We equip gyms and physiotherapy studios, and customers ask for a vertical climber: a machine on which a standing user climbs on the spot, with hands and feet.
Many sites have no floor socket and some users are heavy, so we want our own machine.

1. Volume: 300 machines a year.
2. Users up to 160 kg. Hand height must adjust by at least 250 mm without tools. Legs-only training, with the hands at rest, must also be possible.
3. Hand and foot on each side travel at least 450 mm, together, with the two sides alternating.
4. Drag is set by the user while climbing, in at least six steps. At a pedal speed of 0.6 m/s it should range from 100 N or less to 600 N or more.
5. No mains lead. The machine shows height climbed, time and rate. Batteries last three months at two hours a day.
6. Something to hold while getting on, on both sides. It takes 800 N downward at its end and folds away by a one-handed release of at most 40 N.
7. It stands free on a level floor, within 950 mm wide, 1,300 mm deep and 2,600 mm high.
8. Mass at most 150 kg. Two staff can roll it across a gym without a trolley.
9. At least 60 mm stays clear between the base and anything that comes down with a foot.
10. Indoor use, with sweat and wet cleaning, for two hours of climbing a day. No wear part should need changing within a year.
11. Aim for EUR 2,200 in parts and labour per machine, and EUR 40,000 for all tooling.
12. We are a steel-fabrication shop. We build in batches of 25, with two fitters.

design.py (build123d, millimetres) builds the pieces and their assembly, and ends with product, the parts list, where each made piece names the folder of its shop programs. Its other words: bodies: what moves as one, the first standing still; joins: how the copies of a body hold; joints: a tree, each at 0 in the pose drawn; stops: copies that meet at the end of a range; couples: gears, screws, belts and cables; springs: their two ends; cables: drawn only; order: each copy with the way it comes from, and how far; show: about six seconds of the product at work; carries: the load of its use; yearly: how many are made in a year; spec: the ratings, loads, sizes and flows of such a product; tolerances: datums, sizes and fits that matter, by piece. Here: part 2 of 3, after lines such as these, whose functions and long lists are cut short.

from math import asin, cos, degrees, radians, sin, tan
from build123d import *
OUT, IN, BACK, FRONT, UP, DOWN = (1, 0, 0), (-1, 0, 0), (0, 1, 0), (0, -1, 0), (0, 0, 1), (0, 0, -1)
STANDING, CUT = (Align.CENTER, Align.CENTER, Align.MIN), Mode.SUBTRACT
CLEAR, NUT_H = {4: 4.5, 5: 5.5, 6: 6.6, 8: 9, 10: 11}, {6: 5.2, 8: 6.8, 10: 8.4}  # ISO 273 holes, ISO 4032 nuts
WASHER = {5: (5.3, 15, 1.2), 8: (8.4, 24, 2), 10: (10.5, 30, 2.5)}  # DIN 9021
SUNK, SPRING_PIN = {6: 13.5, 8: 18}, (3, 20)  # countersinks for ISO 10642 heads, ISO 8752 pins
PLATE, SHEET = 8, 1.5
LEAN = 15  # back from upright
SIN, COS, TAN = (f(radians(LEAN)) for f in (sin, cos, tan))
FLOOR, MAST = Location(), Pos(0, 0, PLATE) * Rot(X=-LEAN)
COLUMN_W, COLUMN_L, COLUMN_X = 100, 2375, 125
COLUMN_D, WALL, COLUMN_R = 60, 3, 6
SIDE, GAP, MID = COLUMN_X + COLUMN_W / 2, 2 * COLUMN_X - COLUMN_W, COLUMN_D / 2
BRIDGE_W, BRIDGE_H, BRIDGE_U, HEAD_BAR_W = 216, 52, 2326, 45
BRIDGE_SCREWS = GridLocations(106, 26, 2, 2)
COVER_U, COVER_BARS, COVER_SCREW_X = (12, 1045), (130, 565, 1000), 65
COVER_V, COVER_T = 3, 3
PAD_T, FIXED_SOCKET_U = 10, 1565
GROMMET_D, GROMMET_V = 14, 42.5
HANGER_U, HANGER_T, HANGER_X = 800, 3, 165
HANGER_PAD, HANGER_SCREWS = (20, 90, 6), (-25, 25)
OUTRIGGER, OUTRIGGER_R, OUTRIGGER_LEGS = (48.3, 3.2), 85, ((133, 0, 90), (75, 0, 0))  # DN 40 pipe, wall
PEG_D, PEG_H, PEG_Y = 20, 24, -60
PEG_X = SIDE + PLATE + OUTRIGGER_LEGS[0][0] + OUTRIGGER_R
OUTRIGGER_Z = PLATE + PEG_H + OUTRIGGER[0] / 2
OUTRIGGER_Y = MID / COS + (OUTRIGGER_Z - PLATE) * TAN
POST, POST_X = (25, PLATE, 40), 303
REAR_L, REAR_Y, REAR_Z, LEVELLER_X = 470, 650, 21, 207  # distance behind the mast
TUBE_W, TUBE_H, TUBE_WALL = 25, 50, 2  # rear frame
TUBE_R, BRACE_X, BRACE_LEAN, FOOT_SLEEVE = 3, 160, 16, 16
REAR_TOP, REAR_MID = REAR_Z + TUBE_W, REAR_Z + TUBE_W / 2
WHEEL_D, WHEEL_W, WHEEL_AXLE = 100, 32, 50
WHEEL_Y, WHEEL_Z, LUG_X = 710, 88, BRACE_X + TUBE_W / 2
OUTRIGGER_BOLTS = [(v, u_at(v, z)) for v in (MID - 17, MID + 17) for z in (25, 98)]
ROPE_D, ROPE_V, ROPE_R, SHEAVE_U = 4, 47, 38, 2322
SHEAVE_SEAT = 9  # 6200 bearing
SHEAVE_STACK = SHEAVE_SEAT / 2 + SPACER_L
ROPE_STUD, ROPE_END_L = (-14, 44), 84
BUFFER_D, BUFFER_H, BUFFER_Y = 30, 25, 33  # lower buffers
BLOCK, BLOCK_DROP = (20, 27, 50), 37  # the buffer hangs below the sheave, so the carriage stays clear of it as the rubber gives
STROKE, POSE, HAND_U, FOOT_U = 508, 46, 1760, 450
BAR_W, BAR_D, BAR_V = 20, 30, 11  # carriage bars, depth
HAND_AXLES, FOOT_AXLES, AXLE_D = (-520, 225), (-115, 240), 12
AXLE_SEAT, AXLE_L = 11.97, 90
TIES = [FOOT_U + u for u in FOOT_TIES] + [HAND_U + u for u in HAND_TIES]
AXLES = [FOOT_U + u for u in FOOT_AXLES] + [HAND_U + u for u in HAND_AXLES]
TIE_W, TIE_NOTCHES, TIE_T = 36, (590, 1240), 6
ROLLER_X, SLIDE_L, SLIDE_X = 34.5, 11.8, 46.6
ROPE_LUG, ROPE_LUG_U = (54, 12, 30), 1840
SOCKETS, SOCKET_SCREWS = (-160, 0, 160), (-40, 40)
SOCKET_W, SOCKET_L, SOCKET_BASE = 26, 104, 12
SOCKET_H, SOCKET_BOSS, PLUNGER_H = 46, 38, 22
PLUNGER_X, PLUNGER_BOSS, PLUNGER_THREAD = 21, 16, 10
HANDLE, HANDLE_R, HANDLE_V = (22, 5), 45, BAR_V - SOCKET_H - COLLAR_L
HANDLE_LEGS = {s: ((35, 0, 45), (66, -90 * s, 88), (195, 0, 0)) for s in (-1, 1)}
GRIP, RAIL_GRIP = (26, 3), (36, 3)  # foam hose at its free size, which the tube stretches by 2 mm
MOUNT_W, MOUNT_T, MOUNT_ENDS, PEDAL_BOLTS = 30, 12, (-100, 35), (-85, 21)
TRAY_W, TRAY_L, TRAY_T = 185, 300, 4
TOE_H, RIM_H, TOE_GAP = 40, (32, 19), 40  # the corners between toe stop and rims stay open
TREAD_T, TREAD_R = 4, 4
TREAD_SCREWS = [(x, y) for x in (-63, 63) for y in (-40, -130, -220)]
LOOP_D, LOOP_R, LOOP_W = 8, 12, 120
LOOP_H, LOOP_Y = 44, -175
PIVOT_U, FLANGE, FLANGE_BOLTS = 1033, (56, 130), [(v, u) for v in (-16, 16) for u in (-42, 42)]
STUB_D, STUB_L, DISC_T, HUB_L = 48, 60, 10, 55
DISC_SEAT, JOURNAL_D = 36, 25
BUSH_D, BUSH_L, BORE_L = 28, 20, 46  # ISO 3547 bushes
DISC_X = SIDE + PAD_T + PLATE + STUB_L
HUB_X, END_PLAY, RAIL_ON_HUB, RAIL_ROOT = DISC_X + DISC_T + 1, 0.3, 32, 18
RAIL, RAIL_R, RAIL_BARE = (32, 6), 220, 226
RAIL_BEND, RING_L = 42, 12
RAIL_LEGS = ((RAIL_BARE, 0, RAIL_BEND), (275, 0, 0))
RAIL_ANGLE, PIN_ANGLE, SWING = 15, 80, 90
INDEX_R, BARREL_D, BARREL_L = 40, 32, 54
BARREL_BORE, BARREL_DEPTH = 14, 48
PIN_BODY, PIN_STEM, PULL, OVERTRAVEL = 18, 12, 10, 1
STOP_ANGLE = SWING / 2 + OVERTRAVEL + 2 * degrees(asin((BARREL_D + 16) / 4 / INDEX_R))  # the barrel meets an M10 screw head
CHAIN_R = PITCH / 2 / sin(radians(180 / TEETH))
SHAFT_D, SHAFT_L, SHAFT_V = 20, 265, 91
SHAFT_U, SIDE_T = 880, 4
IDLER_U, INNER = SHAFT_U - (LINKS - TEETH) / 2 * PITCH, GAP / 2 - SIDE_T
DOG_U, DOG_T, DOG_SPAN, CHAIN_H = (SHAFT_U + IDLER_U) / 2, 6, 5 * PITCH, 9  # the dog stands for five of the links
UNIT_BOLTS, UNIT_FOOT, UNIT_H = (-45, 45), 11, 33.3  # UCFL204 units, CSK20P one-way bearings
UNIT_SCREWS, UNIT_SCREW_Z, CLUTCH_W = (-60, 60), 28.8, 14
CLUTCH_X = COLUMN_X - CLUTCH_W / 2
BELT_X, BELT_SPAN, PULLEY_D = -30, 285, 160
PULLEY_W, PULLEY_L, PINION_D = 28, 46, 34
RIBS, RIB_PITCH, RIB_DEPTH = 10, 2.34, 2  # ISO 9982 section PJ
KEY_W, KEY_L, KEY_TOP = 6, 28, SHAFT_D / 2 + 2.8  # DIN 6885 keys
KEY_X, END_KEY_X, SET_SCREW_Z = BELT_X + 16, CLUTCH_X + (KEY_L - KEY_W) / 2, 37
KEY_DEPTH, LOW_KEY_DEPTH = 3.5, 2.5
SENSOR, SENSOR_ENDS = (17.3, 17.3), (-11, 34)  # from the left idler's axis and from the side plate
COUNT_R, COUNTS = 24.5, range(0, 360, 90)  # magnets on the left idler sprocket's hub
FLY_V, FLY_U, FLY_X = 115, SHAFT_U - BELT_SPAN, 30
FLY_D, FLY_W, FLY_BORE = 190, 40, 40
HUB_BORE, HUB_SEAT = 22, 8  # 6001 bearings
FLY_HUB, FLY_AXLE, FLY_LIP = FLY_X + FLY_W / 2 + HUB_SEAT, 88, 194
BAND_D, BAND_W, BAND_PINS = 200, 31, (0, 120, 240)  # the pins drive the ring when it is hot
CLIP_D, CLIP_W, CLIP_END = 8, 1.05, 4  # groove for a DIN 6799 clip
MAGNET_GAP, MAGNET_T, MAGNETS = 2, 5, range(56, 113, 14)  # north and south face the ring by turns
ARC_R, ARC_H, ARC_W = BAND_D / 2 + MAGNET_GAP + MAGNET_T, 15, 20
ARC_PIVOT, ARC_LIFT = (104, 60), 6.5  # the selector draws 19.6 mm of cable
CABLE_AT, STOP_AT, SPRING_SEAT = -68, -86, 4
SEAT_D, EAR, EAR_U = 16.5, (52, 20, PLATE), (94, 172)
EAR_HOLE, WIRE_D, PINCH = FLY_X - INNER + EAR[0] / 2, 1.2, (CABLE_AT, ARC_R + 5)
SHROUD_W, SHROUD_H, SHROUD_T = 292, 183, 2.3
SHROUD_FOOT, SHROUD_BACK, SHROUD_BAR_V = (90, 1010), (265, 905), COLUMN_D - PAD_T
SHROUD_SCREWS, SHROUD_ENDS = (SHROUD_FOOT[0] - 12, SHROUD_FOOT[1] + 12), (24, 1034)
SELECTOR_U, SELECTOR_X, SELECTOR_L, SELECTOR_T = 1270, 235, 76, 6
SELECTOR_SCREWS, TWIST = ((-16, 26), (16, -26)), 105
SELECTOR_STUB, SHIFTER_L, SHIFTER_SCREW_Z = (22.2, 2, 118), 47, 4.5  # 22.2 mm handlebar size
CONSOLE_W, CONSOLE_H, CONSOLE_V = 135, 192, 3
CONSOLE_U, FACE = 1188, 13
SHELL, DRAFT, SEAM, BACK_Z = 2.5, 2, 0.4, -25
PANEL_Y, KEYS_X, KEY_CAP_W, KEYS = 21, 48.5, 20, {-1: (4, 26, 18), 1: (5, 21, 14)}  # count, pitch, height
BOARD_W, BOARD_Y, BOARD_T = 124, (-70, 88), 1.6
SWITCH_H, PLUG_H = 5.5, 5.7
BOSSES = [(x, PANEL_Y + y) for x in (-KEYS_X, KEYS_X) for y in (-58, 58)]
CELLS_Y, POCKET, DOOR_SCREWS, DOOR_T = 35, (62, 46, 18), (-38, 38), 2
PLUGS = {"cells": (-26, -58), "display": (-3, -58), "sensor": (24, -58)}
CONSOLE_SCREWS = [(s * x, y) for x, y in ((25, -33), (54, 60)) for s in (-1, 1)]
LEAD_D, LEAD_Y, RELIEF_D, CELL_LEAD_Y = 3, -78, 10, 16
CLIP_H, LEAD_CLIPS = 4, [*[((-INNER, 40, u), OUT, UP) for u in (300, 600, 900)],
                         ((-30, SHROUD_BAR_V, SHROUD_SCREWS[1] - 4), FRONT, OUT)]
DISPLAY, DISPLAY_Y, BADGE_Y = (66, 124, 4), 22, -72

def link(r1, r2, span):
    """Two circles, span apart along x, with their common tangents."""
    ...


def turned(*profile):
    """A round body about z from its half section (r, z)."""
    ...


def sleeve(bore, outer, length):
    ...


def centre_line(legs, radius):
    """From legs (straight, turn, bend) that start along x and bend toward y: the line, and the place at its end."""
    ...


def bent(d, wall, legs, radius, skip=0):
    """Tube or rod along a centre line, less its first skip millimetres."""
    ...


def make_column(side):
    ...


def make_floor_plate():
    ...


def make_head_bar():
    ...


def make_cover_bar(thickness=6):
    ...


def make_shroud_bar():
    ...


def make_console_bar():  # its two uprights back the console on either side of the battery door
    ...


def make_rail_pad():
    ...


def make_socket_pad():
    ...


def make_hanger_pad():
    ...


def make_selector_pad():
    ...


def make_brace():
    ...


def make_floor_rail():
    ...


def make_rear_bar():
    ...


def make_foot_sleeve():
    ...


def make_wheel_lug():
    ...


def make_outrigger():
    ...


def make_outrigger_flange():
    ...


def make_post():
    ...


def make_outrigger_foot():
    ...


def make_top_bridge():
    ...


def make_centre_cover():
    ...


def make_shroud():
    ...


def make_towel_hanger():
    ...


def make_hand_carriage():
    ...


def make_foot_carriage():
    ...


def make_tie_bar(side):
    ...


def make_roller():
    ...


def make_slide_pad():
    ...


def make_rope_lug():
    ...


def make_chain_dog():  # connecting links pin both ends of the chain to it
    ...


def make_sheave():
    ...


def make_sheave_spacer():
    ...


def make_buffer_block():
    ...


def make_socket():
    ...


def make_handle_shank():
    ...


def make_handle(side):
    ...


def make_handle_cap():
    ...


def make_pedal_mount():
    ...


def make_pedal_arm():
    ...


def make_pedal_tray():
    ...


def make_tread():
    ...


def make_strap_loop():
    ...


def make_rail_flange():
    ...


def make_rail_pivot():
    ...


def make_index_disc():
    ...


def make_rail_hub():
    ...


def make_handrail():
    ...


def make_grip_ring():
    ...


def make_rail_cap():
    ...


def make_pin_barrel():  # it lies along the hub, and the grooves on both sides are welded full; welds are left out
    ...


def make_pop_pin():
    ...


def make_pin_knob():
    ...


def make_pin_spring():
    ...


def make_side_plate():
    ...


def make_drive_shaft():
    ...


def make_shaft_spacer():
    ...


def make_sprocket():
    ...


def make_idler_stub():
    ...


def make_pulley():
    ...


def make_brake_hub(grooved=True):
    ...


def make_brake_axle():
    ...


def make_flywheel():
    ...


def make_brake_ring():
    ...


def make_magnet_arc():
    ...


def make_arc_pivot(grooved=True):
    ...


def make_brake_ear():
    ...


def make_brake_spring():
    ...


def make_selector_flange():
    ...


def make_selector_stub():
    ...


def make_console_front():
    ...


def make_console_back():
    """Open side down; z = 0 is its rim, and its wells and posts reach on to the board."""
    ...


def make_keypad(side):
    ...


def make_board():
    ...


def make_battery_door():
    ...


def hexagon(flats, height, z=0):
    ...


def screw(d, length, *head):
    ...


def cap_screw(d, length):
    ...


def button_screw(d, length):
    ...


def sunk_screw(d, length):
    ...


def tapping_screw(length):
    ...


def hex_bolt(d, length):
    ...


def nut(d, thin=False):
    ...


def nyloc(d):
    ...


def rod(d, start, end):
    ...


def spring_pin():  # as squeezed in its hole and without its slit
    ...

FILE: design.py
def tube_plug(w, h, r, wall):  # its three ribs as bent back by the bore
    with BuildPart() as p:
        with BuildSketch():
            RectangleRounded(w, h, r)
        extrude(amount=3)
        with BuildSketch():
            RectangleRounded(w - 2 * wall - 1.6, h - 2 * wall - 1.6, r - wall)
        extrude(amount=-10)
        with BuildSketch(*[Plane.XY.offset(-z) for z in (2, 5, 8)]):
            RectangleRounded(w - 2 * wall + 0.08, h - 2 * wall + 0.08, r - wall + 0.04)
        extrude(amount=-1.2)
        with BuildSketch():
            Rectangle(w - 2 * wall - 5, h - 2 * wall - 5)
        extrude(amount=-10, mode=CUT)
    return p.part

def wheel_sleeve():
    inner, outer = WHEEL_AXLE - WHEEL_W - 2.5, WHEEL_AXLE - 1.5
    return turned((5.1, 0), (10, 0), (10, inner), (8, inner), (8, outer), (10, outer), (10, WHEEL_AXLE), (5.1, WHEEL_AXLE))


def grommet():
    r = GROMMET_D / 2
    return turned((5, -COVER_T - 2), (r, -COVER_T - 2), (r + 1, -COVER_T), (r, -COVER_T), (r, 0), (r + 2, 0), (r + 2, 1.5), (5, 1.5))


def lead_relief():  # without the slit by which it folds round the lead
    r, bore = RELIEF_D / 2, LEAD_D / 2
    return turned((bore, -7), (r - 1, -7), (r + 0.4, -SHELL - 0.2), (r, -SHELL - 0.2), (r, 0), (r + 1.5, 0), (r + 1.5, 3), (bore, 3))


def lead_clip():
    return Box(12, 12, 1.5, align=STANDING) + Pos(-3, 0, CLIP_H) * Rot(Y=90) * sleeve(LEAD_D, LEAD_D + 3, 6)


def band(r1, r2, span, thickness, width):  # a chain without its links or a belt without its ribs
    return extrude(link(r1 + thickness, r2 + thickness, span) - link(r1, r2, span), width / 2, both=True)


def clutch_ring(d, play):
    return turned((d / 2, 0), (14.3 + play, 0), (16 + play, CLUTCH_W / 2), (14.3 + play, CLUTCH_W), (d / 2, CLUTCH_W))


def bearing_housing():
    with BuildPart() as p:
        with BuildSketch(), PolarLocations(0, 2, 90):
            add(link(29.5, 11.5, UNIT_BOLTS[1]))
        extrude(amount=UNIT_FOOT)
        Cylinder(30, 25.5, align=STANDING)
        Hole(29.6 / 2)
        with Locations([(0, y) for y in UNIT_BOLTS]):
            Hole(12 / 2)
    return p.part


def arc_magnet():
    with BuildPart() as p:
        with BuildSketch(Plane.XZ.rotated((0, 0, -6))), Locations((ARC_R - MAGNET_T / 2, 0)):
            Rectangle(MAGNET_T, ARC_W)
        revolve(revolution_arc=12)
    return p.part


def selector_body():
    with BuildPart() as p:
        add(turned((0, 0), (16, 0, 2), (16, 8), (20, 10, 2), (25, SHIFTER_L, 2), (0, SHIFTER_L)))
        with Locations(Plane((-16, -10, 34), z_dir=(-14, -24, -70))):
            add(turned((0, 0), (22, 0, 12), (13, 76, 11), (0, 76)))  # indicator pod
        with Locations(Plane((-22, -38, 0), z_dir=(0, -14, -32))):
            add(turned((0, 0), (6, 0), (6, 34, 2), (0, 34)))  # cable outlet
        with BuildSketch(Plane((-37, -21, 2), (0, 24, 70), IN)):
            SlotOverall(40, 15)
        extrude(amount=10, mode=CUT)
        Hole(SELECTOR_STUB[0] / 2)
        with Locations(Plane((16, 0, SHIFTER_SCREW_Z), z_dir=OUT)):
            Hole(5 / 2, 8)
    return p.part


def levelling_foot():
    return turned((0, 0), (25, 0), (25, 4), (9, 12), (5, 12), (5, 70), (0, 70))


def wheel():
    return turned((8.05, 0), (WHEEL_D / 2, 0, 13), (WHEEL_D / 2, WHEEL_W, 13), (8.05, WHEEL_W))


def dome_plug():  # its three ribs as bent back by the bore
    r = OUTRIGGER[0] / 2 - OUTRIGGER[1] + 0.04
    ribs = [(r - a, z + b) for z in (-11, -7.5, -4) for a, b in ((0.8, 0), (0, 0), (0, 1.2), (0.8, 1.2))]
    return turned((0, 0), (r - 3, 0), (r - 3, -12), (r - 0.8, -12), *ribs, (r - 0.8, 0), (24.5, 0), (24.5, 18, 17), (0, 18))


def rubber_buffer():
    return screw(8, PLATE, (4, 0), (BUFFER_D / 2, 0), (BUFFER_D / 2, BUFFER_H))


def plunger_body():
    return rod(10, -PLUNGER_THREAD, 0) + hexagon(13, 9) - rod(5.1, -PLUNGER_THREAD, 9)


def plunger_pin():
    return turned((0, -16), (2, -16), (2.5, -15.5), (2.5, 9), (7, 9), (9, 31, 4), (0, 31))


def bearing_insert():
    return Pos(0, 0, UNIT_H - 31) * sleeve(SHAFT_D, 29.5, 31) - [Rot(Z=a) * Pos(0, 0, UNIT_SCREW_Z) * Rot(Y=90) * rod(6, 0, 20) for a in UNIT_SCREWS]


def chain():
    """About the middle between its sprockets, with the two pins that pass through the dog."""
    r = CHAIN_R - CHAIN_H / 2
    loop = Pos(IDLER_U - DOG_U, 0) * band(r, r, SHAFT_U - IDLER_U, CHAIN_H, 12)
    with BuildPart() as p:
        add(loop)
        with Locations((POSE, -CHAIN_R)):
            Box(DOG_SPAN + CHAIN_H + 1, CHAIN_H + 1, 7.5, mode=CUT)
            with GridLocations(DOG_SPAN, 0, 2, 1):
                Cylinder(3.6 / 2, 12)
    return p.part


def barrel_adjuster():
    return turned((1, -10), (3, -10), (3, 14), (5, 14), (5, 26), (2.6, 26), (2.6, 18), (1, 18))


def selector_grip():
    return turned((11.2, 0), (20, 0), (17.5, 33, 6), (0, 33), (0, 26), (11.2, 26))


def cell_holder():
    return Box(58, 32, 14, align=STANDING) - Pos(0, 0, 1.5) * Box(50.3, 29.3, 14, align=STANDING)


def cell():
    return turned((0, 0), (7.15, 0), (7.15, 49.1), (2.5, 49.1), (2.5, 50.3), (0, 50.3))  # IEC LR6, size AA


# ---- Places

def at(point, axis=UP, across=None, on=MAST):
    """Puts a piece's origin at point, its z along axis and its x along across."""
    return on * Plane(point, across or (BACK if axis[0] else OUT), axis).location


def pair(*points, axis=UP, across=None, lift=0, on=MAST):
    """The places on the left side, then the given ones on the right; lift raises the left and lowers the right."""
    return [at((s * x, v, u - s * lift), (s * axis[0], *axis[1:]), across and (s * across[0], *across[1:]), on)
            for s in (-1, 1) for x, v, u in points]


def copies(piece, places, *within):
    return [place * inner * piece for place in places for inner in within or [Location()]]


def spot(x, v, u):
    return list((MAST * Pos(x, v, u)).position)


def on_pivots(x, angle, swing=SWING):
    return [at(spot(s * x, MID, PIVOT_U), (s, 0, 0), Vector(FRONT).rotate(Axis.X, down - angle), FLOOR) for s, down in ((-1, 0), (1, swing))]


CONSOLE, BRAKE = at((0, CONSOLE_V, CONSOLE_U), FRONT), at((FLY_X, FLY_V, FLY_U), OUT)

if __name__ == "__main__":
    outriggers = [at((s * (SIDE + PLATE), OUTRIGGER_Y, OUTRIGGER_Z), (0, 0, -s), (s, 0, 0), FLOOR) for s in (-1, 1)]
    outrigger_bolts = pair(*[(SIDE + PLATE, v, u) for v, u in OUTRIGGER_BOLTS], axis=OUT, across=UP)
    levellers = pair((LEVELLER_X, REAR_Y, 0), on=FLOOR)
    wheels = pair((LUG_X + PLATE, WHEEL_Y, WHEEL_Z), axis=OUT, on=FLOOR)
    bridge, hanger = at((0, MID, BRIDGE_U)), at((-HANGER_X, COLUMN_D + HANGER_PAD[2] + HANGER_T, HANGER_U), FRONT)
    shroud_screws = pair(*[(COVER_SCREW_X, COLUMN_D + SHROUD_T, u) for u in SHROUD_SCREWS], axis=BACK)
    axles = pair(*[(COLUMN_X, MID, u) for u in AXLES], axis=OUT, lift=POSE)

    rope_ends = pair((COLUMN_X + ROPE_R, ROPE_V, ROPE_LUG_U), across=BACK, lift=POSE)
    sheaves = pair((COLUMN_X, ROPE_V, SHEAVE_U), axis=BACK)
    block = (COLUMN_X, ROPE_V - SHEAVE_STACK - BLOCK[1] / 2, SHEAVE_U - BLOCK_DROP)
    sockets = pair(*[(COLUMN_X, BAR_V, HAND_U + u) for u in SOCKETS], axis=FRONT, across=IN, lift=POSE)
    all_sockets = sockets + pair((SIDE + PAD_T, MID, FIXED_SOCKET_U), axis=OUT, across=FRONT)
    plunger = Pos(PLUNGER_X, 0, PLUNGER_H) * Rot(Y=90)
    handles = {s: at((s * COLUMN_X, HANDLE_V, HAND_U + SOCKETS[-1] - s * POSE), IN, FRONT) for s in (-1, 1)}
    pedals = [Pos(place.position) for place in pair((COLUMN_X, BAR_V - MOUNT_T, FOOT_U), lift=POSE)]
    trays = [place * Pos(0, -TOE_GAP) for place in pedals]
    pivots = pair((SIDE, MID, PIVOT_U), axis=OUT)
    discs, hubs = on_pivots(DISC_X, PIN_ANGLE - SWING / 2, 0), on_pivots(HUB_X, RAIL_ANGLE)
    rails = [hub * Pos(RAIL_ROOT, 0, RAIL_ON_HUB) * Rot(X=turn) for hub, turn in zip(hubs, (180, 0))]

    barrels = [place * Pos(INDEX_R, 0) for place in on_pivots(HUB_X, PIN_ANGLE)]
    shaft, fly = at((0, SHAFT_V, SHAFT_U), OUT), at((0, FLY_V, FLY_U), OUT)
    pulley = shaft * Pos(0, 0, BELT_X - PULLEY_W / 2)
    units = pair((GAP / 2, SHAFT_V, SHAFT_U), axis=OUT)
    drivers, idlers = (pair((CLUTCH_X, SHAFT_V, u), axis=OUT) for u in (SHAFT_U, IDLER_U))
    shaft_ends = pair((SHAFT_L / 2, SHAFT_V, SHAFT_U), axis=OUT) + [place * Pos(0, 0, CLUTCH_W) for place in idlers]
    arc_pivot = at((INNER, FLY_V + ARC_PIVOT[0], FLY_U + ARC_PIVOT[1]), IN)
    stop, cable = (at((FLY_X, FLY_V + v, FLY_U)) for v in (STOP_AT, CABLE_AT))
    sensor, selector = at((-GAP / 2, SHAFT_V + SENSOR[0], IDLER_U + SENSOR[1]), IN), at((SIDE + PLATE, MID, SELECTOR_U), OUT)
    shifter = at((SELECTOR_X, MID, SELECTOR_U), OUT)
    back, over = CONSOLE * Pos(0, 0, BACK_Z) * Rot(Y=180), Rot(X=180)
    holder = back * Pos(0, CELLS_Y, -POCKET[2])
    assembly = Compound(children=[
        FLOOR * make_floor_plate(),  # Floor plate-1
        at((-COLUMN_X, 0, 0)) * make_column(-1),  # Left column-1
        at((COLUMN_X, 0, 0)) * make_column(1),  # Right column-1
        bridge * Pos(0, 0, -PLATE) * make_head_bar(),  # Head bar-1
        *copies(make_cover_bar(), [at((0, COVER_V + COVER_T, u), BACK) for u in COVER_BARS]),  # Cover bar
        *copies(make_shroud_bar(), [at((0, SHROUD_BAR_V, u), BACK) for u in SHROUD_SCREWS]),  # Shroud bar
        back * make_console_bar(),  # Console bar-1
        *copies(make_rail_pad(), pivots),  # Rail pad
        *copies(make_socket_pad(), pair((SIDE, MID, FIXED_SOCKET_U), axis=OUT)),  # Socket pad
        hanger * Pos(0, 0, HANGER_T) * make_hanger_pad(),  # Hanger pad-1
        selector * Pos(0, 0, -PLATE) * make_selector_pad(),  # Selector pad-1
        *copies(make_side_plate(), pair((INNER + SIDE_T / 2, 0, 0))),  # Side plate
        *copies(make_brake_ear(), [p * Pos(-EAR_HOLE, 0, u - PLATE / 2) for p, u in zip((stop, cable), EAR_U)]),  # Brake ear
        *copies(make_brace(), pair((BRACE_X, REAR_Y, REAR_TOP), on=FLOOR), Rot(X=BRACE_LEAN)),  # Brace
        *copies(make_floor_rail(), pair((BRACE_X, REAR_Y - TUBE_H / 2, REAR_MID), axis=FRONT, on=FLOOR)),  # Floor rail
        Pos(0, REAR_Y, REAR_MID) * Rot(Y=90) * make_rear_bar(),  # Rear bar-1
        *copies(make_foot_sleeve(), levellers, Pos(0, 0, REAR_Z)),  # Foot sleeve
        *copies(make_wheel_lug(), pair((LUG_X + PLATE / 2, REAR_Y, REAR_TOP), on=FLOOR)),  # Wheel lug
        *copies(tube_plug(TUBE_H, TUBE_W, TUBE_R, TUBE_WALL), pair((REAR_L / 2, REAR_Y, REAR_MID), axis=OUT, on=FLOOR)),  # Bar plug
        *copies(levelling_foot(), levellers),  # Levelling foot
        *copies(nut(10), levellers, Pos(0, 0, REAR_Z - NUT_H[10]), Pos(0, 0, REAR_TOP)),  # Foot nut
        *copies(wheel_sleeve(), wheels),  # Wheel sleeve
        *copies(wheel(), wheels, Pos(0, 0, WHEEL_AXLE - WHEEL_W - 2)),  # Wheel
        *copies(hex_bolt(10, 70), wheels, Pos(0, 0, WHEEL_AXLE)),  # Wheel bolt
        *copies(nyloc(10), wheels, Pos(0, 0, -PLATE) * over),  # Wheel nut
        *copies(make_outrigger_flange(), pair((SIDE + PLATE / 2, 0, 0))),  # Outrigger flange
        *copies(make_outrigger(), outriggers),  # Outrigger
        *copies(make_post(), pair((POST_X, OUTRIGGER_Y, OUTRIGGER_Z + OUTRIGGER[0] / 2), on=FLOOR)),  # Post
        *copies(make_outrigger_foot(), pair((PEG_X, PEG_Y, PLATE), on=FLOOR)),  # Outrigger foot
        *copies(dome_plug(), outriggers, centre_line(OUTRIGGER_LEGS, OUTRIGGER_R)[1]),  # Dome plug
        *copies(cap_screw(6, 20), outrigger_bolts),  # Outrigger screw
        *copies(nyloc(6), outrigger_bolts, Pos(0, 0, -PLATE - WALL) * over),  # Outrigger nut
        *copies(sunk_screw(8, 20), pair((PEG_X, PEG_Y, 0), axis=DOWN, on=FLOOR)),  # Floor screw, thread lock
        bridge * make_top_bridge(),  # Top bridge-1
        *copies(cap_screw(6, 16), [bridge * place * Pos(0, 0, SHEET) for place in BRIDGE_SCREWS]),  # Bridge screw
        *copies(tube_plug(COLUMN_W, COLUMN_D, COLUMN_R, WALL), pair((COLUMN_X, MID, COLUMN_L))),  # Column plug
        at((0, COVER_V, 0), BACK, IN) * make_centre_cover(),  # Centre cover-1
        *copies(button_screw(5, 8), pair(*[(COVER_SCREW_X, COVER_V, u) for u in COVER_BARS], axis=FRONT)),  # Cover screw, thread lock
        at((FLY_X, GROMMET_V, COVER_U[1])) * grommet(),  # Grommet-1
        at((0, COLUMN_D, 0), BACK, IN) * make_shroud(),  # Shroud-1
        *copies(sleeve(*WASHER[5]), shroud_screws),  # Shroud washer
        *copies(button_screw(5, 10), shroud_screws, Pos(0, 0, WASHER[5][2])),  # Shroud screw, locking patch
        hanger * make_towel_hanger(),  # Towel hanger-1
        *copies(button_screw(5, 8), [hanger * Pos(0, y) * over for y in HANGER_SCREWS]),  # Hanger screw

        *copies(make_hand_carriage(), pair((COLUMN_X, BAR_V, HAND_U), lift=POSE)),  # Hand carriage
        *copies(make_foot_carriage(), pair((COLUMN_X, BAR_V, FOOT_U), lift=POSE)),  # Foot carriage
        at((-COLUMN_X, BAR_V, TIES[0] + POSE), FRONT) * make_tie_bar(-1),  # Left tie bar-1
        at((COLUMN_X, BAR_V, TIES[0] - POSE), FRONT) * make_tie_bar(1),  # Right tie bar-1
        *copies(sunk_screw(6, 16), pair(*[(COLUMN_X, BAR_V - TIE_T, u) for u in TIES], axis=FRONT, lift=POSE)),  # Tie screw, thread lock
        *copies(rod(AXLE_D, 0, AXLE_L), axles, Pos(0, 0, -AXLE_L / 2)),  # Roller axle
        *copies(make_roller(), axles, Pos(0, 0, -ROLLER_X), over * Pos(0, 0, -ROLLER_X)),  # Roller
        *copies(make_slide_pad(), axles, Pos(0, 0, -SLIDE_X), over * Pos(0, 0, -SLIDE_X)),  # Slide pad
        *copies(make_chain_dog(), pair((COLUMN_X, BAR_V + BAR_D, DOG_U), lift=POSE)),  # Chain dog
        *copies(make_rope_lug(), pair((COLUMN_X, ROPE_V, ROPE_LUG_U), across=OUT, lift=POSE)),  # Rope lug
        *copies(rod(6, *ROPE_STUD) + rod(7.5, ROPE_STUD[1], ROPE_END_L), rope_ends),  # Rope end
        *copies(nut(6), rope_ends, over, Pos(0, 0, ROPE_LUG[2])),  # Rope nut, thread lock
        *copies(make_sheave(), sheaves),  # Sheave
        *copies(sleeve(10, 16.4, SHEAVE_SEAT), sheaves, Pos(0, 0, -SHEAVE_SEAT / 2)),  # Sheave bearing inner
        *copies(sleeve(16.5, 30, SHEAVE_SEAT), sheaves, Pos(0, 0, -SHEAVE_SEAT / 2)),  # Sheave bearing outer
        *copies(make_sheave_spacer(), sheaves, Pos(0, 0, -SHEAVE_STACK), over * Pos(0, 0, -SHEAVE_STACK)),  # Sheave spacer
        *copies(sleeve(*WASHER[10]), sheaves, Pos(0, 0, COLUMN_D - ROPE_V)),  # Sheave washer
        *copies(cap_screw(10, 50), sheaves, Pos(0, 0, COLUMN_D - ROPE_V + WASHER[10][2])),  # Sheave screw, thread lock
        *copies(make_buffer_block(), pair(block)),  # Buffer block
        *copies(rubber_buffer(), pair((COLUMN_X, BUFFER_Y, PLATE), on=FLOOR) + pair(block, axis=DOWN)),  # Buffer, thread lock

        *copies(make_socket(), all_sockets),  # Socket
        *copies(cap_screw(8, 20), all_sockets, *[Pos(0, y, SOCKET_BASE) for y in SOCKET_SCREWS]),  # Socket screw, thread lock
        *copies(plunger_body(), all_sockets, plunger),  # Plunger body, thread lock
        *copies(plunger_pin(), all_sockets, plunger),  # Plunger pin
        *copies(make_handle_shank(), sockets[2::3], Pos(0, 0, SOCKET_H)),  # Handle shank
        handles[-1] * make_handle(-1),  # Left handle-1
        handles[1] * make_handle(1),  # Right handle-1
        handles[-1] * Pos(4, 0) * bent(*GRIP, HANDLE_LEGS[-1], HANDLE_R, 4),  # Left grip-1
        handles[1] * Pos(4, 0) * bent(*GRIP, HANDLE_LEGS[1], HANDLE_R, 4),  # Right grip-1
        *copies(make_handle_cap(), [handles[s] * centre_line(HANDLE_LEGS[s], HANDLE_R)[1] for s in handles]),  # Handle cap
        *copies(make_pedal_mount(), pair((COLUMN_X, BAR_V, FOOT_U + sum(MOUNT_ENDS) / 2), axis=FRONT, lift=POSE)),  # Pedal mount
        *copies(hex_bolt(10, 30), pair(*[(COLUMN_X, BAR_V - MOUNT_T, FOOT_U + u) for u in PEDAL_BOLTS], axis=FRONT, lift=POSE)),  # Pedal bolt, thread lock
        *copies(make_pedal_arm(), pedals),  # Pedal arm
        *copies(make_pedal_tray(), trays),  # Pedal tray
        *copies(make_strap_loop(), trays, at((-LOOP_W / 2, LOOP_Y, 0), FRONT, DOWN, FLOOR)),  # Strap loop
        *copies(make_tread(), trays, Pos(0, 0, TRAY_T)),  # Tread
        *copies(button_screw(4, 8), trays, *[Pos(x, y, TRAY_T + TREAD_T) for x, y in TREAD_SCREWS]),  # Tread screw, thread lock

        *copies(make_rail_flange(), pivots, Pos(0, 0, PAD_T)),  # Rail flange
        *copies(cap_screw(8, 16), pivots, *[Pos(v, u, PAD_T + PLATE) for v, u in FLANGE_BOLTS]),  # Flange screw, thread lock
        *copies(make_rail_pivot(), discs),  # Rail pivot
        *copies(make_index_disc(), discs),  # Index disc
        *copies(cap_screw(10, 10), discs, *[Rot(Z=a) * Pos(INDEX_R, 0, DISC_T) for a in (-STOP_ANGLE, STOP_ANGLE)]),  # Rail stop, thread lock
        *copies(make_rail_hub(), hubs),  # Rail hub
        *copies(sleeve(JOURNAL_D, BUSH_D + 0.06, BUSH_L), hubs, Pos(), Pos(0, 0, BORE_L - BUSH_L)),  # Rail bush
        *copies(sleeve(*WASHER[10]), hubs, Pos(0, 0, BORE_L + END_PLAY)),  # Hub washer
        *copies(button_screw(10, 20), hubs, Pos(0, 0, BORE_L + END_PLAY + WASHER[10][2])),  # Hub screw, thread lock
        *copies(make_handrail(), rails),  # Handrail
        *copies(make_grip_ring(), rails, Pos(RAIL_BARE - RING_L, 0) * Rot(Y=90)),  # Grip ring
        *copies(bent(*RAIL_GRIP, RAIL_LEGS, RAIL_R, RAIL_BARE), rails, Pos(RAIL_BARE, 0)),  # Rail grip
        *copies(make_rail_cap(), rails, centre_line(RAIL_LEGS, RAIL_R)[1]),  # Rail cap
        *copies(make_pin_barrel(), barrels),  # Pin barrel
        *copies(make_pop_pin(), barrels),  # Pop pin
        *copies(make_pin_spring(), barrels, Pos(0, 0, PIN_BODY)),  # Pin spring
        *copies(make_pin_knob(), barrels, Pos(0, 0, BARREL_L)),  # Pin knob
        *copies(spring_pin(), barrels, Pos(SPRING_PIN[1] / 2, 0, BARREL_L + PIN_STEM / 2)),  # Knob pin

        shaft * make_drive_shaft(),  # Drive shaft-1
        pulley * make_pulley(),  # Pulley-1
        at((KEY_X, SHAFT_V + SHAFT_D / 2 - KEY_DEPTH, SHAFT_U), BACK) * extrude(SlotOverall(KEY_L, KEY_W), KEY_W),  # Pulley key-1
        *copies(rod(5, -8, 0), [pulley * Pos(SHAFT_D / 2 - KEY_DEPTH + KEY_W, 0, SET_SCREW_Z),
                                shifter * Pos(SELECTOR_STUB[0] / 2, 0, SHIFTER_SCREW_Z)], Pos(8, 0) * Rot(Y=90)),  # Set screw, thread lock
        *copies(rod(10, 0, 3), [idlers[0] * Rot(Z=a) * Pos(COUNT_R, 0, COLUMN_X - CLUTCH_X - 9 - 3) for a in COUNTS]),  # Sensor magnet
        *copies(bearing_housing(), units),  # Flange bearing housing
        *copies(bearing_insert(), units),  # Flange bearing inner
        *copies(rod(6, -6, 0), units, *[Rot(Z=a) * Pos(SHAFT_D / 2 + 6, 0, UNIT_SCREW_Z) * Rot(Y=90) for a in UNIT_SCREWS]),  # Bearing set screw, thread lock
        *copies(hex_bolt(10, 25), units, *[Pos(0, y, UNIT_FOOT) for y in UNIT_BOLTS]),  # Bearing bolt, thread lock
        *copies(nut(10), units, *[Pos(0, y, -SIDE_T) * over for y in UNIT_BOLTS]),  # Bearing nut
        *copies(make_shaft_spacer(), units, Pos(0, 0, UNIT_H)),  # Shaft spacer
        *copies(Box(CLUTCH_W, KEY_W, 4, align=STANDING), pair((COLUMN_X, SHAFT_V + SHAFT_D / 2 - LOW_KEY_DEPTH, SHAFT_U), axis=BACK)),  # Clutch key
        *copies(clutch_ring(SHAFT_D, 0) - Pos(5.8, 0) * Box(11.6, KEY_W, 2 * CLUTCH_W), drivers),  # One-way bearing inner
        *copies(clutch_ring(47, 0.02), drivers),  # One-way bearing outer
        *copies(make_sprocket(), drivers + idlers, Pos(0, 0, COLUMN_X - CLUTCH_X)),  # Sprocket
        *copies(sleeve(*WASHER[8]), shaft_ends),  # End washer
        *copies(button_screw(8, 16), shaft_ends, Pos(0, 0, WASHER[8][2])),  # End screw, thread lock
        *copies(sleeve(20, 28.6, CLUTCH_W), idlers),  # Idler bearing inner
        *copies(sleeve(28.7, 47, CLUTCH_W), idlers),  # Idler bearing outer
        *copies(make_idler_stub(), idlers, Pos(0, 0, GAP / 2 - CLUTCH_X)),  # Idler stub
        *copies(hex_bolt(10, 20), idlers, Pos(0, 0, INNER - CLUTCH_X) * over),  # Idler bolt, thread lock

        *copies(chain(), [at((s * COLUMN_X, SHAFT_V, DOG_U), (s, 0, 0), (0, 0, -s)) for s in (-1, 1)]),  # Chain
        at((BELT_X, SHAFT_V, SHAFT_U), OUT, (0, FLY_V - SHAFT_V, -BELT_SPAN))
        * band(PULLEY_D / 2, PINION_D / 2, (fly.position - shaft.position).length, 2, RIBS * RIB_PITCH),  # Belt-1
        fly * make_brake_axle(),  # Brake axle-1

        *copies(nut(10, thin=True), pair((INNER, FLY_V, FLY_U), axis=IN)),  # Inner axle nut
        *copies(nut(10), pair((GAP / 2, FLY_V, FLY_U), axis=OUT)),  # Axle nut, thread lock
        *copies(sleeve(12, 17.1, HUB_SEAT), pair((FLY_HUB - HUB_SEAT, FLY_V, FLY_U), axis=OUT)),  # Hub bearing inner
        *copies(sleeve(17.2, 28, HUB_SEAT), pair((FLY_HUB - HUB_SEAT, FLY_V, FLY_U), axis=OUT)),  # Hub bearing outer
        fly * make_brake_hub(),  # Brake hub-1
        BRAKE * make_flywheel(),  # Flywheel-1
        BRAKE * Pos(0, 0, FLY_W / 2 - BAND_W) * make_brake_ring(),  # Brake ring-1
        *copies(spring_pin(), [BRAKE * Rot(Z=a) * Pos(BAND_D / 2 - 0.5, 0, (FLY_W - BAND_W) / 2) for a in BAND_PINS]),  # Ring pin
        BRAKE * make_magnet_arc(),  # Magnet arc-1
        *copies(arc_magnet(), [BRAKE * Rot(Z=a) for a in MAGNETS]),  # Brake magnet
        arc_pivot * make_arc_pivot(),  # Arc pivot-1
        arc_pivot * Pos(0, 0, -SIDE_T) * over * cap_screw(8, 16),  # Pivot screw, thread lock-1
        arc_pivot * Pos(0, 0, INNER - FLY_X + ARC_W / 2 + 0.5) * sleeve(CLIP_D, 16, 1),  # Pivot clip-1
        stop * Pos(0, 0, ARC_R - 30) * over * hex_bolt(6, 30),  # Gap screw-1
        cable * Pos(0, 0, EAR_U[1]) * barrel_adjuster(),  # Barrel adjuster-1
        *copies(nut(6), [stop * Pos(0, 0, EAR_U[0] - PLATE / 2) * over, cable * Pos(0, 0, EAR_U[1] + PLATE / 2)]),  # Lock nut
        cable * Pos(0, 0, ARC_R + ARC_H - SPRING_SEAT) * make_brake_spring(),  # Brake spring-1
        *copies(rod(5, -8, 0), [BRAKE * Pos(PINCH) * side for side in (Pos(), over)], Pos(0, 0, 8 + WIRE_D / 2)),  # Pinch screw, thread lock
        sensor * rod(8, *SENSOR_ENDS),  # Reed sensor-1
        *copies(nut(8, thin=True), [sensor, sensor * Pos(0, 0, -SIDE_T) * over]),  # Sensor nut
        *copies(lead_clip(), [at(*place) for place in LEAD_CLIPS]),  # Lead clip
        selector * make_selector_flange(),  # Selector flange-1
        selector * Pos(0, 0, SELECTOR_T) * make_selector_stub(),  # Selector stub-1
        *copies(cap_screw(6, 12), [selector * Pos(v, u, SELECTOR_T) for v, u in SELECTOR_SCREWS]),  # Selector screw
        shifter * selector_body(),  # Selector body-1
        shifter * Pos(0, 0, SHIFTER_L) * selector_grip(),  # Selector grip-1

        CONSOLE * make_console_front(),  # Console front-1
        CONSOLE * Pos(0, 0, -SEAM) * Rot(Y=180) * make_console_back(),  # Console back-1
        CONSOLE * Pos(0, DISPLAY_Y, FACE - SHELL - DISPLAY[2] / 2) * Box(*DISPLAY),  # Display-1
        CONSOLE * Pos(-KEYS_X, PANEL_Y, BOARD_T) * make_keypad(-1),  # Left keypad-1
        CONSOLE * Pos(KEYS_X, PANEL_Y, BOARD_T) * make_keypad(1),  # Right keypad-1
        CONSOLE * make_board(),  # Board-1
        *copies(tapping_screw(9.5), [CONSOLE * Pos(x, y, -1.6) * over for x, y in BOSSES]),  # Shell screw
        holder * cell_holder(),  # Cell holder-1
        *copies(cell(), [holder * Rot(Z=a) * Pos(-25.15, 7.5, 8.65) * Rot(Y=90) for a in (0, 180)]),  # Cell
        back * Pos(0, CELLS_Y) * make_battery_door(),  # Battery door-1
        *copies(tapping_screw(9.5), [back * Pos(x, CELLS_Y, DOOR_T) for x in DOOR_SCREWS]),  # Door screw
        *copies(turned((2.5, -8), (3, -8), (3, 0), (2.5, 0)), [back * Pos(x, y) for x, y in CONSOLE_SCREWS]),  # Insert
        *copies(button_screw(5, 16), [back * Pos(x, y, PLATE) for x, y in CONSOLE_SCREWS]),  # Console screw, locking patch
        back * Pos(-FLY_X, LEAD_Y) * lead_relief(),  # Strain relief-1
    ])


# ---- What it is made of, how it moves and how it goes together

ALONG, REAR, FORE = Vector(0, SIN, COS), Vector(0, COS, -SIN), Vector(0, -COS, SIN)
S235, S355, FREE, ALLOY = "mild steel S235", "structural steel S355", "free-cutting steel 11SMnPb30", "aluminium 6061-T6"
GREY, DARK, SILVER = "#58595b paint", "#3a3b3d paint", "#d8d9da paint"
BLACK, ZINC, OXIDE = "black paint", "zinc steel", "blackened steel"
# Threads that turn or shake are locked; beside ABS, which thread lock would crack, by a nylon patch.
LOCKED = ("Floor screw, Cover screw, Tie screw, Rope nut, Sheave screw, Buffer, Socket screw, Plunger body, Pedal bolt, Tread screw, Flange screw, "
          "Rail stop, Hub screw, Set screw, Bearing set screw, Bearing bolt, End screw, Idler bolt, Axle nut, Pivot screw, Pinch screw")
LOCKS = dict.fromkeys(LOCKED.split(", "), ", thread lock") | dict.fromkeys(("Shroud screw", "Console screw"), ", locking patch")


def made(material, finish, names, **more):
    return {name: {"folder": name.lower().replace(" ", "_"), "material": material, "finish": finish, **more} for name in names.split(", ")}


def bought(what, names, material=None, finish=None, **more):
    looks = {"material": material, "finish": finish or material}
    return {name + LOCKS.get(name, ""): {"bought": what, **{k: v for k, v in looks.items() if v}, **more} for name in names.split(", ")}


def male(d, pitch, start, end):
    return [{"male": True, "d": d, "pitch": pitch, "from": [0, 0, start], "to": [0, 0, end]}]


def female(d, pitch, start, end):
    return [{"male": False, "d": d, "pitch": pitch, "from": start, "to": end}]


def held(*points):
    """Seats that are turned to IT6, evenly about the size as drawn; a point on the axis stands for a bore."""
    return {"features": [{"at": point, "size": "js6" if point[0] else "JS6"} for point in points]}


def nth(name, n=1):
    return f"{name}{LOCKS.get(name, '')}-{n}"


def ids(name, count=1, batch=0):
    return [nth(name, batch * count + k + 1) for k in range(count)]


def put(names, way=None, travel=60, **more):
    return {"put": [names] if isinstance(names, str) else names, **({"from": list(way), "travel": travel} if way else {}), **more}


def group(name, steps, *how, **more):
    return [{"group": name, "steps": steps}, put("@" + name, *how, **more)]


def members(steps):
    return [n for step in steps for n in (members(step["steps"]) if "group" in step else step["put"]) if n[0] != "@"]


def joint(name, kind, on, where, axis, **more):
    return {"name": name, "type": kind, "on": on, "moves": name, "at": where, "axis": list(axis), **more}


bodies, joins, joints, stops, couples, springs, fit = {"frame": []}, [], [], [], [], [], {}
for i, (side, s) in enumerate((("left", -1), ("right", 1))):
    one, some = (lambda name: nth(name, i + 1)), (lambda name, count: ids(name, count, i))
    outside, inside, top_buffer = (s, 0, 0), (-s, 0, 0), nth("Buffer", i + 3)
    column, tie, handle, grip = (f"{side.title()} {n}-1" for n in ("column", "tie bar", "handle", "grip"))
    rollers, pads, sprocket, idler = some("Roller", 8), some("Slide pad", 8), one("Sprocket"), f"Sprocket-{i + 3}"
    plungers = list(zip(some("Plunger body", 3), some("Plunger pin", 3)))
    fixed_plunger = [nth("Plunger body", i + 7), f"Plunger pin-{i + 7}"]
    hub, pin = on_pivots(HUB_X, RAIL_ANGLE)[i], on_pivots(HUB_X, PIN_ANGLE)[i] * Pos(INDEX_R, 0)
    rail_end = on_pivots(HUB_X, RAIL_ANGLE - RAIL_BEND)[i].x_axis.direction
    bend_centre = (hub * Pos(RAIL_ROOT + RAIL_BARE, s * RAIL_R)).position
    handle_end = (at((0, 0, 0), IN, FRONT) * centre_line(HANDLE_LEGS[s], HANDLE_R)[1]).z_axis.direction
    fit[side] = {
        "column": group(f"{side} column", [put(column), put(one("Side plate"), inside), put([one("Rail pad"), one("Socket pad")], outside),
                                           *([put("Hanger pad-1", REAR)], [put("Selector pad-1", OUT), put(ids("Brake ear", 2), IN)])[i]],
                        outside, 200),
        "base": [put(one("Bar plug"), outside),
                 *group(f"{side} foot", [put(one("Levelling foot")), put(some("Foot nut", 2)[0], UP, 70)], DOWN, 70),
                 put(some("Foot nut", 2)[1], UP, 30),
                 put([one("Wheel sleeve"), one("Wheel")], outside), put(one("Wheel bolt"), outside, 90), put(one("Wheel nut"), inside, 25),
                 *group(f"{side} outrigger", [put(one("Outrigger")), put(one("Outrigger flange"), inside), put(one("Post"), UP),
                                              put(one("Outrigger foot"), DOWN)], outside),
                 put(some("Outrigger screw", 4), outside, 25), put(some("Outrigger nut", 4), path=[[-s * 43, 0, 0], 60 * ALONG, 80 * FORE]),
                 put(one("Floor screw"), DOWN), put(one("Dome plug"), FRONT),
                 put(one("Buffer"), path=[[0, 0, PLATE + 1], 100 * ALONG, 80 * FORE])],
        # The two rope ends are one rope, which is first threaded through both columns, and laid on each sheave as that goes in
        "train": group(f"{side} train", [
            put(one("Foot carriage")), put(one("Chain dog"), REAR), put(tie, FORE),
            *group(f"{side} hand carriage", [put(one("Hand carriage")), put(one("Rope lug"), REAR)], REAR),
            put(some("Tie screw", 6), FORE), put(some("Roller axle", 4), outside, AXLE_L),
            *group(f"{side} rope end", [put(one("Rope end")), put(some("Rope nut", 2)[1], -ALONG)], ALONG, 46),
            put(some("Rope nut", 2)[0], -ALONG),
            put(rollers[::2], inside), put(rollers[1::2], outside), put(pads[::2], inside), put(pads[1::2], outside)], ALONG, COLUMN_L),
        "head": [*group(f"{side} sheave", [put(one("Sheave")), put([one("Sheave bearing inner"), one("Sheave bearing outer")], REAR),
                                           put(some("Sheave spacer", 2)[0], FORE), put(some("Sheave spacer", 2)[1], REAR),
                                           put(one("Buffer block"), FORE), put(top_buffer, -ALONG)], ALONG, 120),
                 put(one("Sheave washer"), REAR), put(one("Sheave screw"), REAR), put(one("Column plug"), ALONG)],
        "clutch": [put([one("Flange bearing housing"), one("Flange bearing inner")], outside, 70),
                   *[put(n, REAR.rotate(Axis.X, s * a), 20) for n, a in zip(some("Bearing set screw", 2), UNIT_SCREWS)],
                   put(one("Shaft spacer"), outside), put(one("Clutch key"), REAR),
                   *group(f"{side} clutch", [put(sprocket), put([one("One-way bearing inner"), one("One-way bearing outer")], outside)], outside),
                   put(one("End washer"), outside), put(one("End screw"), outside)],
        # The chain's halves are pinned to the dog before the train goes in; here they are led round the sprockets and joined
        "chain": [put(some("Bearing bolt", 2), outside, 26), put(some("Bearing nut", 2), inside, 12),
                  *group(f"{side} idler", [put(idler), *([put(ids("Sensor magnet", len(COUNTS)), OUT)], [])[i],
                                           put([one("Idler bearing inner"), one("Idler bearing outer")], outside),
                                           put(one("Idler stub"), inside), put(f"End washer-{i + 3}", outside),
                                           put(nth("End screw", i + 3), outside)], REAR, 100),
                  put(one("Idler bolt"), inside), put(one("Chain"), in_place="threaded")],
        "sockets": [put(some("Socket", 3), FORE), put(some("Socket screw", 6), FORE),
                    put(f"Socket-{i + 7}", outside), put(ids("Socket screw", 2, i + 6), outside)],
        "handle": group(f"{side} handle", [put(handle), put(one("Handle shank"), REAR), put(grip, along=handle),
                                           put(one("Handle cap"), handle_end)], FORE),
        "plungers": [*[put(list(unit), inside, 20) for unit in plungers], put(fixed_plunger, FORE, 20)],
        "pedal": [*group(f"{side} pedal", [put(one("Pedal arm")), put(one("Pedal mount"), REAR), put(one("Pedal tray"), UP),
                                           put(one("Strap loop"), DOWN), put(one("Tread"), UP), put(some("Tread screw", 6), UP)], FORE),
                  put(some("Pedal bolt", 2), FORE, 31)],
        "pivot": [*group(f"{side} pivot", [put(one("Rail flange")), put(one("Rail pivot"), outside), put(one("Index disc"), outside),
                                           put(some("Rail stop", 2), outside)], outside), put(some("Flange screw", 4), outside, 20)],
        "rail": [*group(f"{side} rail", [put(one("Rail hub")), put(one("Handrail"), hub.x_axis.direction), put(one("Pin barrel"), outside),
                                         put(some("Rail bush", 2)[0], inside), put(some("Rail bush", 2)[1], outside),
                                         put(one("Grip ring"), rail_end, 300, turn={"at": list(bend_centre), "axis": OUT, "angle": RAIL_BEND}),
                                         put(one("Rail grip"), along=one("Handrail")),
                                         put(one("Rail cap"), rail_end), put(one("Pin spring"), inside), put(one("Pop pin"), inside, 80),
                                         put(one("Pin knob"), outside), put(one("Knob pin"), pin.x_axis.direction, 24)], outside, 80),
                 put(one("Hub washer"), outside), put(one("Hub screw"), outside)],
    }
    train = members(fit[side]["train"] + fit[side]["sockets"][:2] + fit[side]["pedal"]) + some("Plunger body", 3)
    bodies |= {side: [n for n in train if n not in rollers], f"{side} handle": members(fit[side]["handle"]),
               f"{side} rail": members(fit[side]["rail"])[:-5], f"{side} pin": [one("Pop pin"), one("Pin knob"), one("Knob pin")],
               f"{side} sheave": [one("Sheave"), one("Sheave bearing outer")], f"{side} idler": [idler, one("Idler bearing outer"), *(ids("Sensor magnet", len(COUNTS)), [])[i]],
               f"{side} wheel": [one("Wheel")], **{n.lower(): [n] for n in rollers + some("Plunger pin", 3) + fixed_plunger[1:]}}
    joins += [[column, n, "weld"] for n in ("Floor plate-1", "Head bar-1", "Console bar-1", *ids("Cover bar", 3), *ids("Shroud bar", 2),
                                            *map(one, ("Side plate", "Rail pad", "Socket pad", "Brace", "Floor rail")))]
    joins += [["Rear bar-1", one(n), "weld"] for n in ("Brace", "Floor rail", "Wheel lug", "Foot sleeve")]
    joins += [[one(a), one(b), how] for a, b, how in (
        ("Outrigger", "Outrigger flange", "weld"), ("Outrigger", "Post", "weld"), ("Outrigger", "Outrigger foot", "weld"),
        ("Chain dog", "Foot carriage", "weld"), ("Rope lug", "Hand carriage", "weld"), ("Pedal arm", "Pedal mount", "weld"),
        ("Pedal arm", "Pedal tray", "weld"), ("Strap loop", "Pedal tray", "weld"), ("Tread", "Pedal tray", "glue"),
        ("Rail pivot", "Rail flange", "weld"), ("Index disc", "Rail pivot", "weld"), ("Handrail", "Rail hub", "weld"),
        ("Pin barrel", "Rail hub", "weld"), ("Grip ring", "Handrail", "glue"), ("Rail grip", "Handrail", "glue"), ("Rail cap", "Handrail", "glue"),
        ("Sheave bearing outer", "Sheave", "press"), ("One-way bearing outer", "Sprocket", "press"), ("Knob pin", "Pop pin", "press"),
        ("Wheel lug", "Brace", "weld"))]
    joins += [[one("Handle shank"), handle, "weld"], [grip, handle, "glue"], [one("Handle cap"), handle, "glue"],
              [one("Dome plug"), one("Outrigger"), "press"], [one("Column plug"), column, "press"], [one("Bar plug"), "Rear bar-1", "press"],
              [one("Idler bearing outer"), idler, "press"], [one("Hub bearing outer"), "Brake hub-1", "press"],
              [one("Brake ear"), "Side plate-2", "weld"], *[[n, one("Rail hub"), "press"] for n in some("Rail bush", 2)],
              *[[n, one("Hand carriage" if k > 1 else "Foot carriage"), "press"] for k, n in enumerate(some("Roller axle", 4))]]
    travel, swing = [s * POSE - STROKE / 2, s * POSE + STROKE / 2], [-i * SWING - OVERTRAVEL, SWING - i * SWING + OVERTRAVEL]
    # Nothing holds a train: the two balance on the rope, and hands and feet move them
    joints += [joint(side, "slide", "frame", spot(s * COLUMN_X, MID, FOOT_U), ALONG, range=travel, holds_by="hand"),
               *[joint(n.lower(), "hinge", side, spot(s * COLUMN_X, MID, AXLES[k // 2] - s * POSE), OUT) for k, n in enumerate(rollers)],
               *[joint(n.lower(), "slide", side, spot(s * COLUMN_X, BAR_V - PLUNGER_H, HAND_U + u - s * POSE), inside, range=[0, 6])
                 for n, u in zip(some("Plunger pin", 3), SOCKETS)],
               joint(fixed_plunger[1].lower(), "slide", "frame", spot(s * (SIDE + PAD_T + PLUNGER_H), MID - PLUNGER_X, FIXED_SOCKET_U), FORE,
                     range=[0, 6]),
               joint(f"{side} handle", "slide", side, spot(s * COLUMN_X, 0, HAND_U + SOCKETS[-1] - s * POSE), FORE, range=[0, SOCKET_H],
                     comes_out=True, after={plungers[-1][1].lower(): 6}, holds_by=[plungers[-1][1], one("Handle shank")]),
               joint(f"{side} rail", "hinge", "frame", list(hub.position), OUT, range=swing, after={f"{side} pin": PULL},
                     holds_by=[one("Pop pin"), one("Index disc")]),
               joint(f"{side} pin", "slide", f"{side} rail", list(pin.position), outside, range=[0, PULL]),
               joint(f"{side} sheave", "hinge", "frame", spot(s * COLUMN_X, ROPE_V, SHEAVE_U), REAR),
               joint(f"{side} idler", "hinge", "frame", spot(s * COLUMN_X, SHAFT_V, IDLER_U), OUT),
               joint(f"{side} wheel", "hinge", "frame", [s * LEVELLER_X, WHEEL_Y, WHEEL_Z], OUT)]
    stops += [{"joint": side, "at": travel[0], "between": [one("Foot carriage"), one("Buffer")]},
              {"joint": side, "at": travel[1], "between": [one("Hand carriage"), top_buffer]},
              {"joint": f"{side} pin", "at": 0, "between": [one("Pin knob"), one("Pin barrel")]},
              {"joint": f"{side} pin", "at": PULL, "between": [one("Pop pin"), one("Pin barrel")]},
              *[{"joint": f"{side} rail", "at": end, "between": [one("Pin barrel"), n]} for end, n in zip(swing, some("Rail stop", 2)[::s])]]
    couples += [{"follows": ("shaft", "freewheel")[i], "drive": side, "ratio": -degrees(1 / CHAIN_R),
                 "between": [sprocket, one("Chain dog")], "belt": one("Chain")},
                {"follows": f"{side} idler", "drive": ("shaft", "freewheel")[i], "between": [idler, sprocket], "belt": one("Chain")}]
    springs += [{"copy": one("Pin spring"), "from": [f"{side} pin", list((pin * Pos(0, 0, PIN_BODY)).position)],
                 "to": [f"{side} rail", list((pin * Pos(0, 0, BARREL_DEPTH)).position)]}]


def both(*stages):
    return [step for stage in stages for side in fit for step in fit[side][stage]]


def lead(d, finish, *points):
    """A cable through (body, place on the mast, heading on the mast)."""
    through = [[body, spot(*p), list(Vector(way).normalized().rotate(Axis.X, -LEAN))] for body, p, way in points]
    return {"d": d, "finish": finish, "through": through}


def in_console(x, y, z, way):
    return "frame", (x, CONSOLE_V - z, CONSOLE_U + y), way


def to_plug(name, pin=0):
    """Round the board's lower edge and onto a pin of a JST PH plug."""
    x, y = PLUGS[name][0] + 2 * pin, PLUGS[name][1]
    return in_console(x, LEAD_Y, BOARD_T, FRONT), in_console(x, (y + LEAD_Y) / 2, 16, UP), in_console(x, y, BOARD_T + PLUG_H, BACK)


ROPE_X, CABLE_V = COLUMN_X + ROPE_R, FLY_V + CABLE_AT
CABLE_HOUSING = [("frame", (SELECTOR_X - 31, MID - 22, SELECTOR_U - 52), (-32, 0, -14)),
                 ("frame", (SIDE + 5, COLUMN_D, SELECTOR_U - 88), (-1, 2, -1)),
                 ("frame", (GAP / 2, COLUMN_D + 10, COVER_U[1] + 95), (-2, -0.5, -1)), ("frame", (FLY_X, GROMMET_V, COVER_U[1]), DOWN),
                 ("frame", (FLY_X, CABLE_V, FLY_U + EAR_U[1] + 18), DOWN)]
IN_CLIPS = [("frame", Vector(place) + Vector(face) * CLIP_H, way) for place, face, way in LEAD_CLIPS]
CORES = ("red plastic", "black plastic", "yellow plastic", "blue plastic")

product = {
    "name": "Vertical climber",
    "yearly": 300,
    "pieces": {
        **made(S355, GREY, "Left column, Right column, Rail flange, Rail pivot, Index disc"),
        **made(S235, GREY, "Head bar, Cover bar, Console bar, Rail pad, Socket pad, Side plate, Brace, Floor rail, Rear bar, Wheel lug, "
                           "Floor plate, Shroud bar, Hanger pad, Selector pad, Foot sleeve, Hand carriage, Rope lug"),
        **made(S235, DARK, "Outrigger, Outrigger flange, Outrigger foot, Post"),
        **made(S235, GREY, "Brake ear", threads=female(6, 1, (EAR_HOLE, 0, 0), (EAR_HOLE, 0, PLATE))),
        **made(S355, DARK, "Handrail, Rail hub, Pin barrel"),
        **made(S355, BLACK, "Pedal mount, Pedal arm, Pedal tray, Foot carriage, Chain dog, Left tie bar, Right tie bar"),

        **made(S235, BLACK, "Strap loop"),
        **made(S355, "chrome", "Left handle, Right handle, Handle shank"),
        **made(S235, ZINC, "Buffer block, Magnet arc, Selector flange, Selector stub, Shaft spacer"),
        **made("steel DC01", SILVER, "Top bridge"), **made(S235, SILVER, "Centre cover"), **made(S355, SILVER, "Towel hanger"),
        **made(FREE, ZINC, "Sheave spacer, Idler stub, Arc pivot"),
        **made("steel C45", OXIDE, "Drive shaft, Sprocket, Brake hub"),
        **made("steel C45", OXIDE, "Brake axle", threads=male(10, 1.5, FLY_HUB + 3, FLY_AXLE) + male(10, 1.5, -FLY_HUB - 3, -FLY_AXLE)),
        **made("alloy steel 42CrMo4", ZINC, "Pop pin"),
        **made("cast steel", "chrome", "Socket"),
        **made("cast iron", BLACK, "Flywheel"),
        **made("spring steel", ZINC, "Pin spring, Brake spring"),
        **made(ALLOY, "aluminium", "Handle cap, Rail cap, Grip ring, Sheave, Pulley, Brake ring"),
        **made("acetal (POM)", "black plastic", "Roller"), **made("PA6", "black plastic", "Slide pad"),
        **made("acetal (POM)", "#f2a71b plastic", "Pin knob"),
        **made("ABS", "#505154 plastic", "Console front, Console back, Battery door, Shroud"),
        **made("silicone", "#cfd0d2 plastic", "Left keypad, Right keypad"),
        **made("rubber NR", "black rubber", "Tread"),
        **made("FR4", "green", "Board"),
        **bought("ISO4762 M6x12", "Selector screw"), **bought("ISO4762 M6x16", "Bridge screw"), **bought("ISO4762 M6x20", "Outrigger screw"),
        **bought("ISO4762 M8x16", "Flange screw, Pivot screw"), **bought("ISO4762 M8x20", "Socket screw"), **bought("ISO4762 M10x10", "Rail stop"),
        **bought("ISO4762 M10x50", "Sheave screw"), **bought("ISO10642 M6x16", "Tie screw"), **bought("ISO10642 M8x20", "Floor screw"),
        **bought("ISO4026 M5x8", "Set screw, Pinch screw"), **bought("ISO4026 M6x6", "Bearing set screw"),

        **bought("ISO7380 M4x8", "Tread screw"), **bought("ISO7380 M5x8", "Cover screw, Hanger screw"), **bought("ISO7380 M5x10", "Shroud screw"),
        **bought("ISO7380 M5x16", "Console screw"), **bought("ISO7380 M8x16", "End screw"),
        **bought("ISO7380 M10x20", "Hub screw"), **bought("ISO4017 M6x30", "Gap screw"), **bought("ISO4017 M10x20", "Idler bolt"),
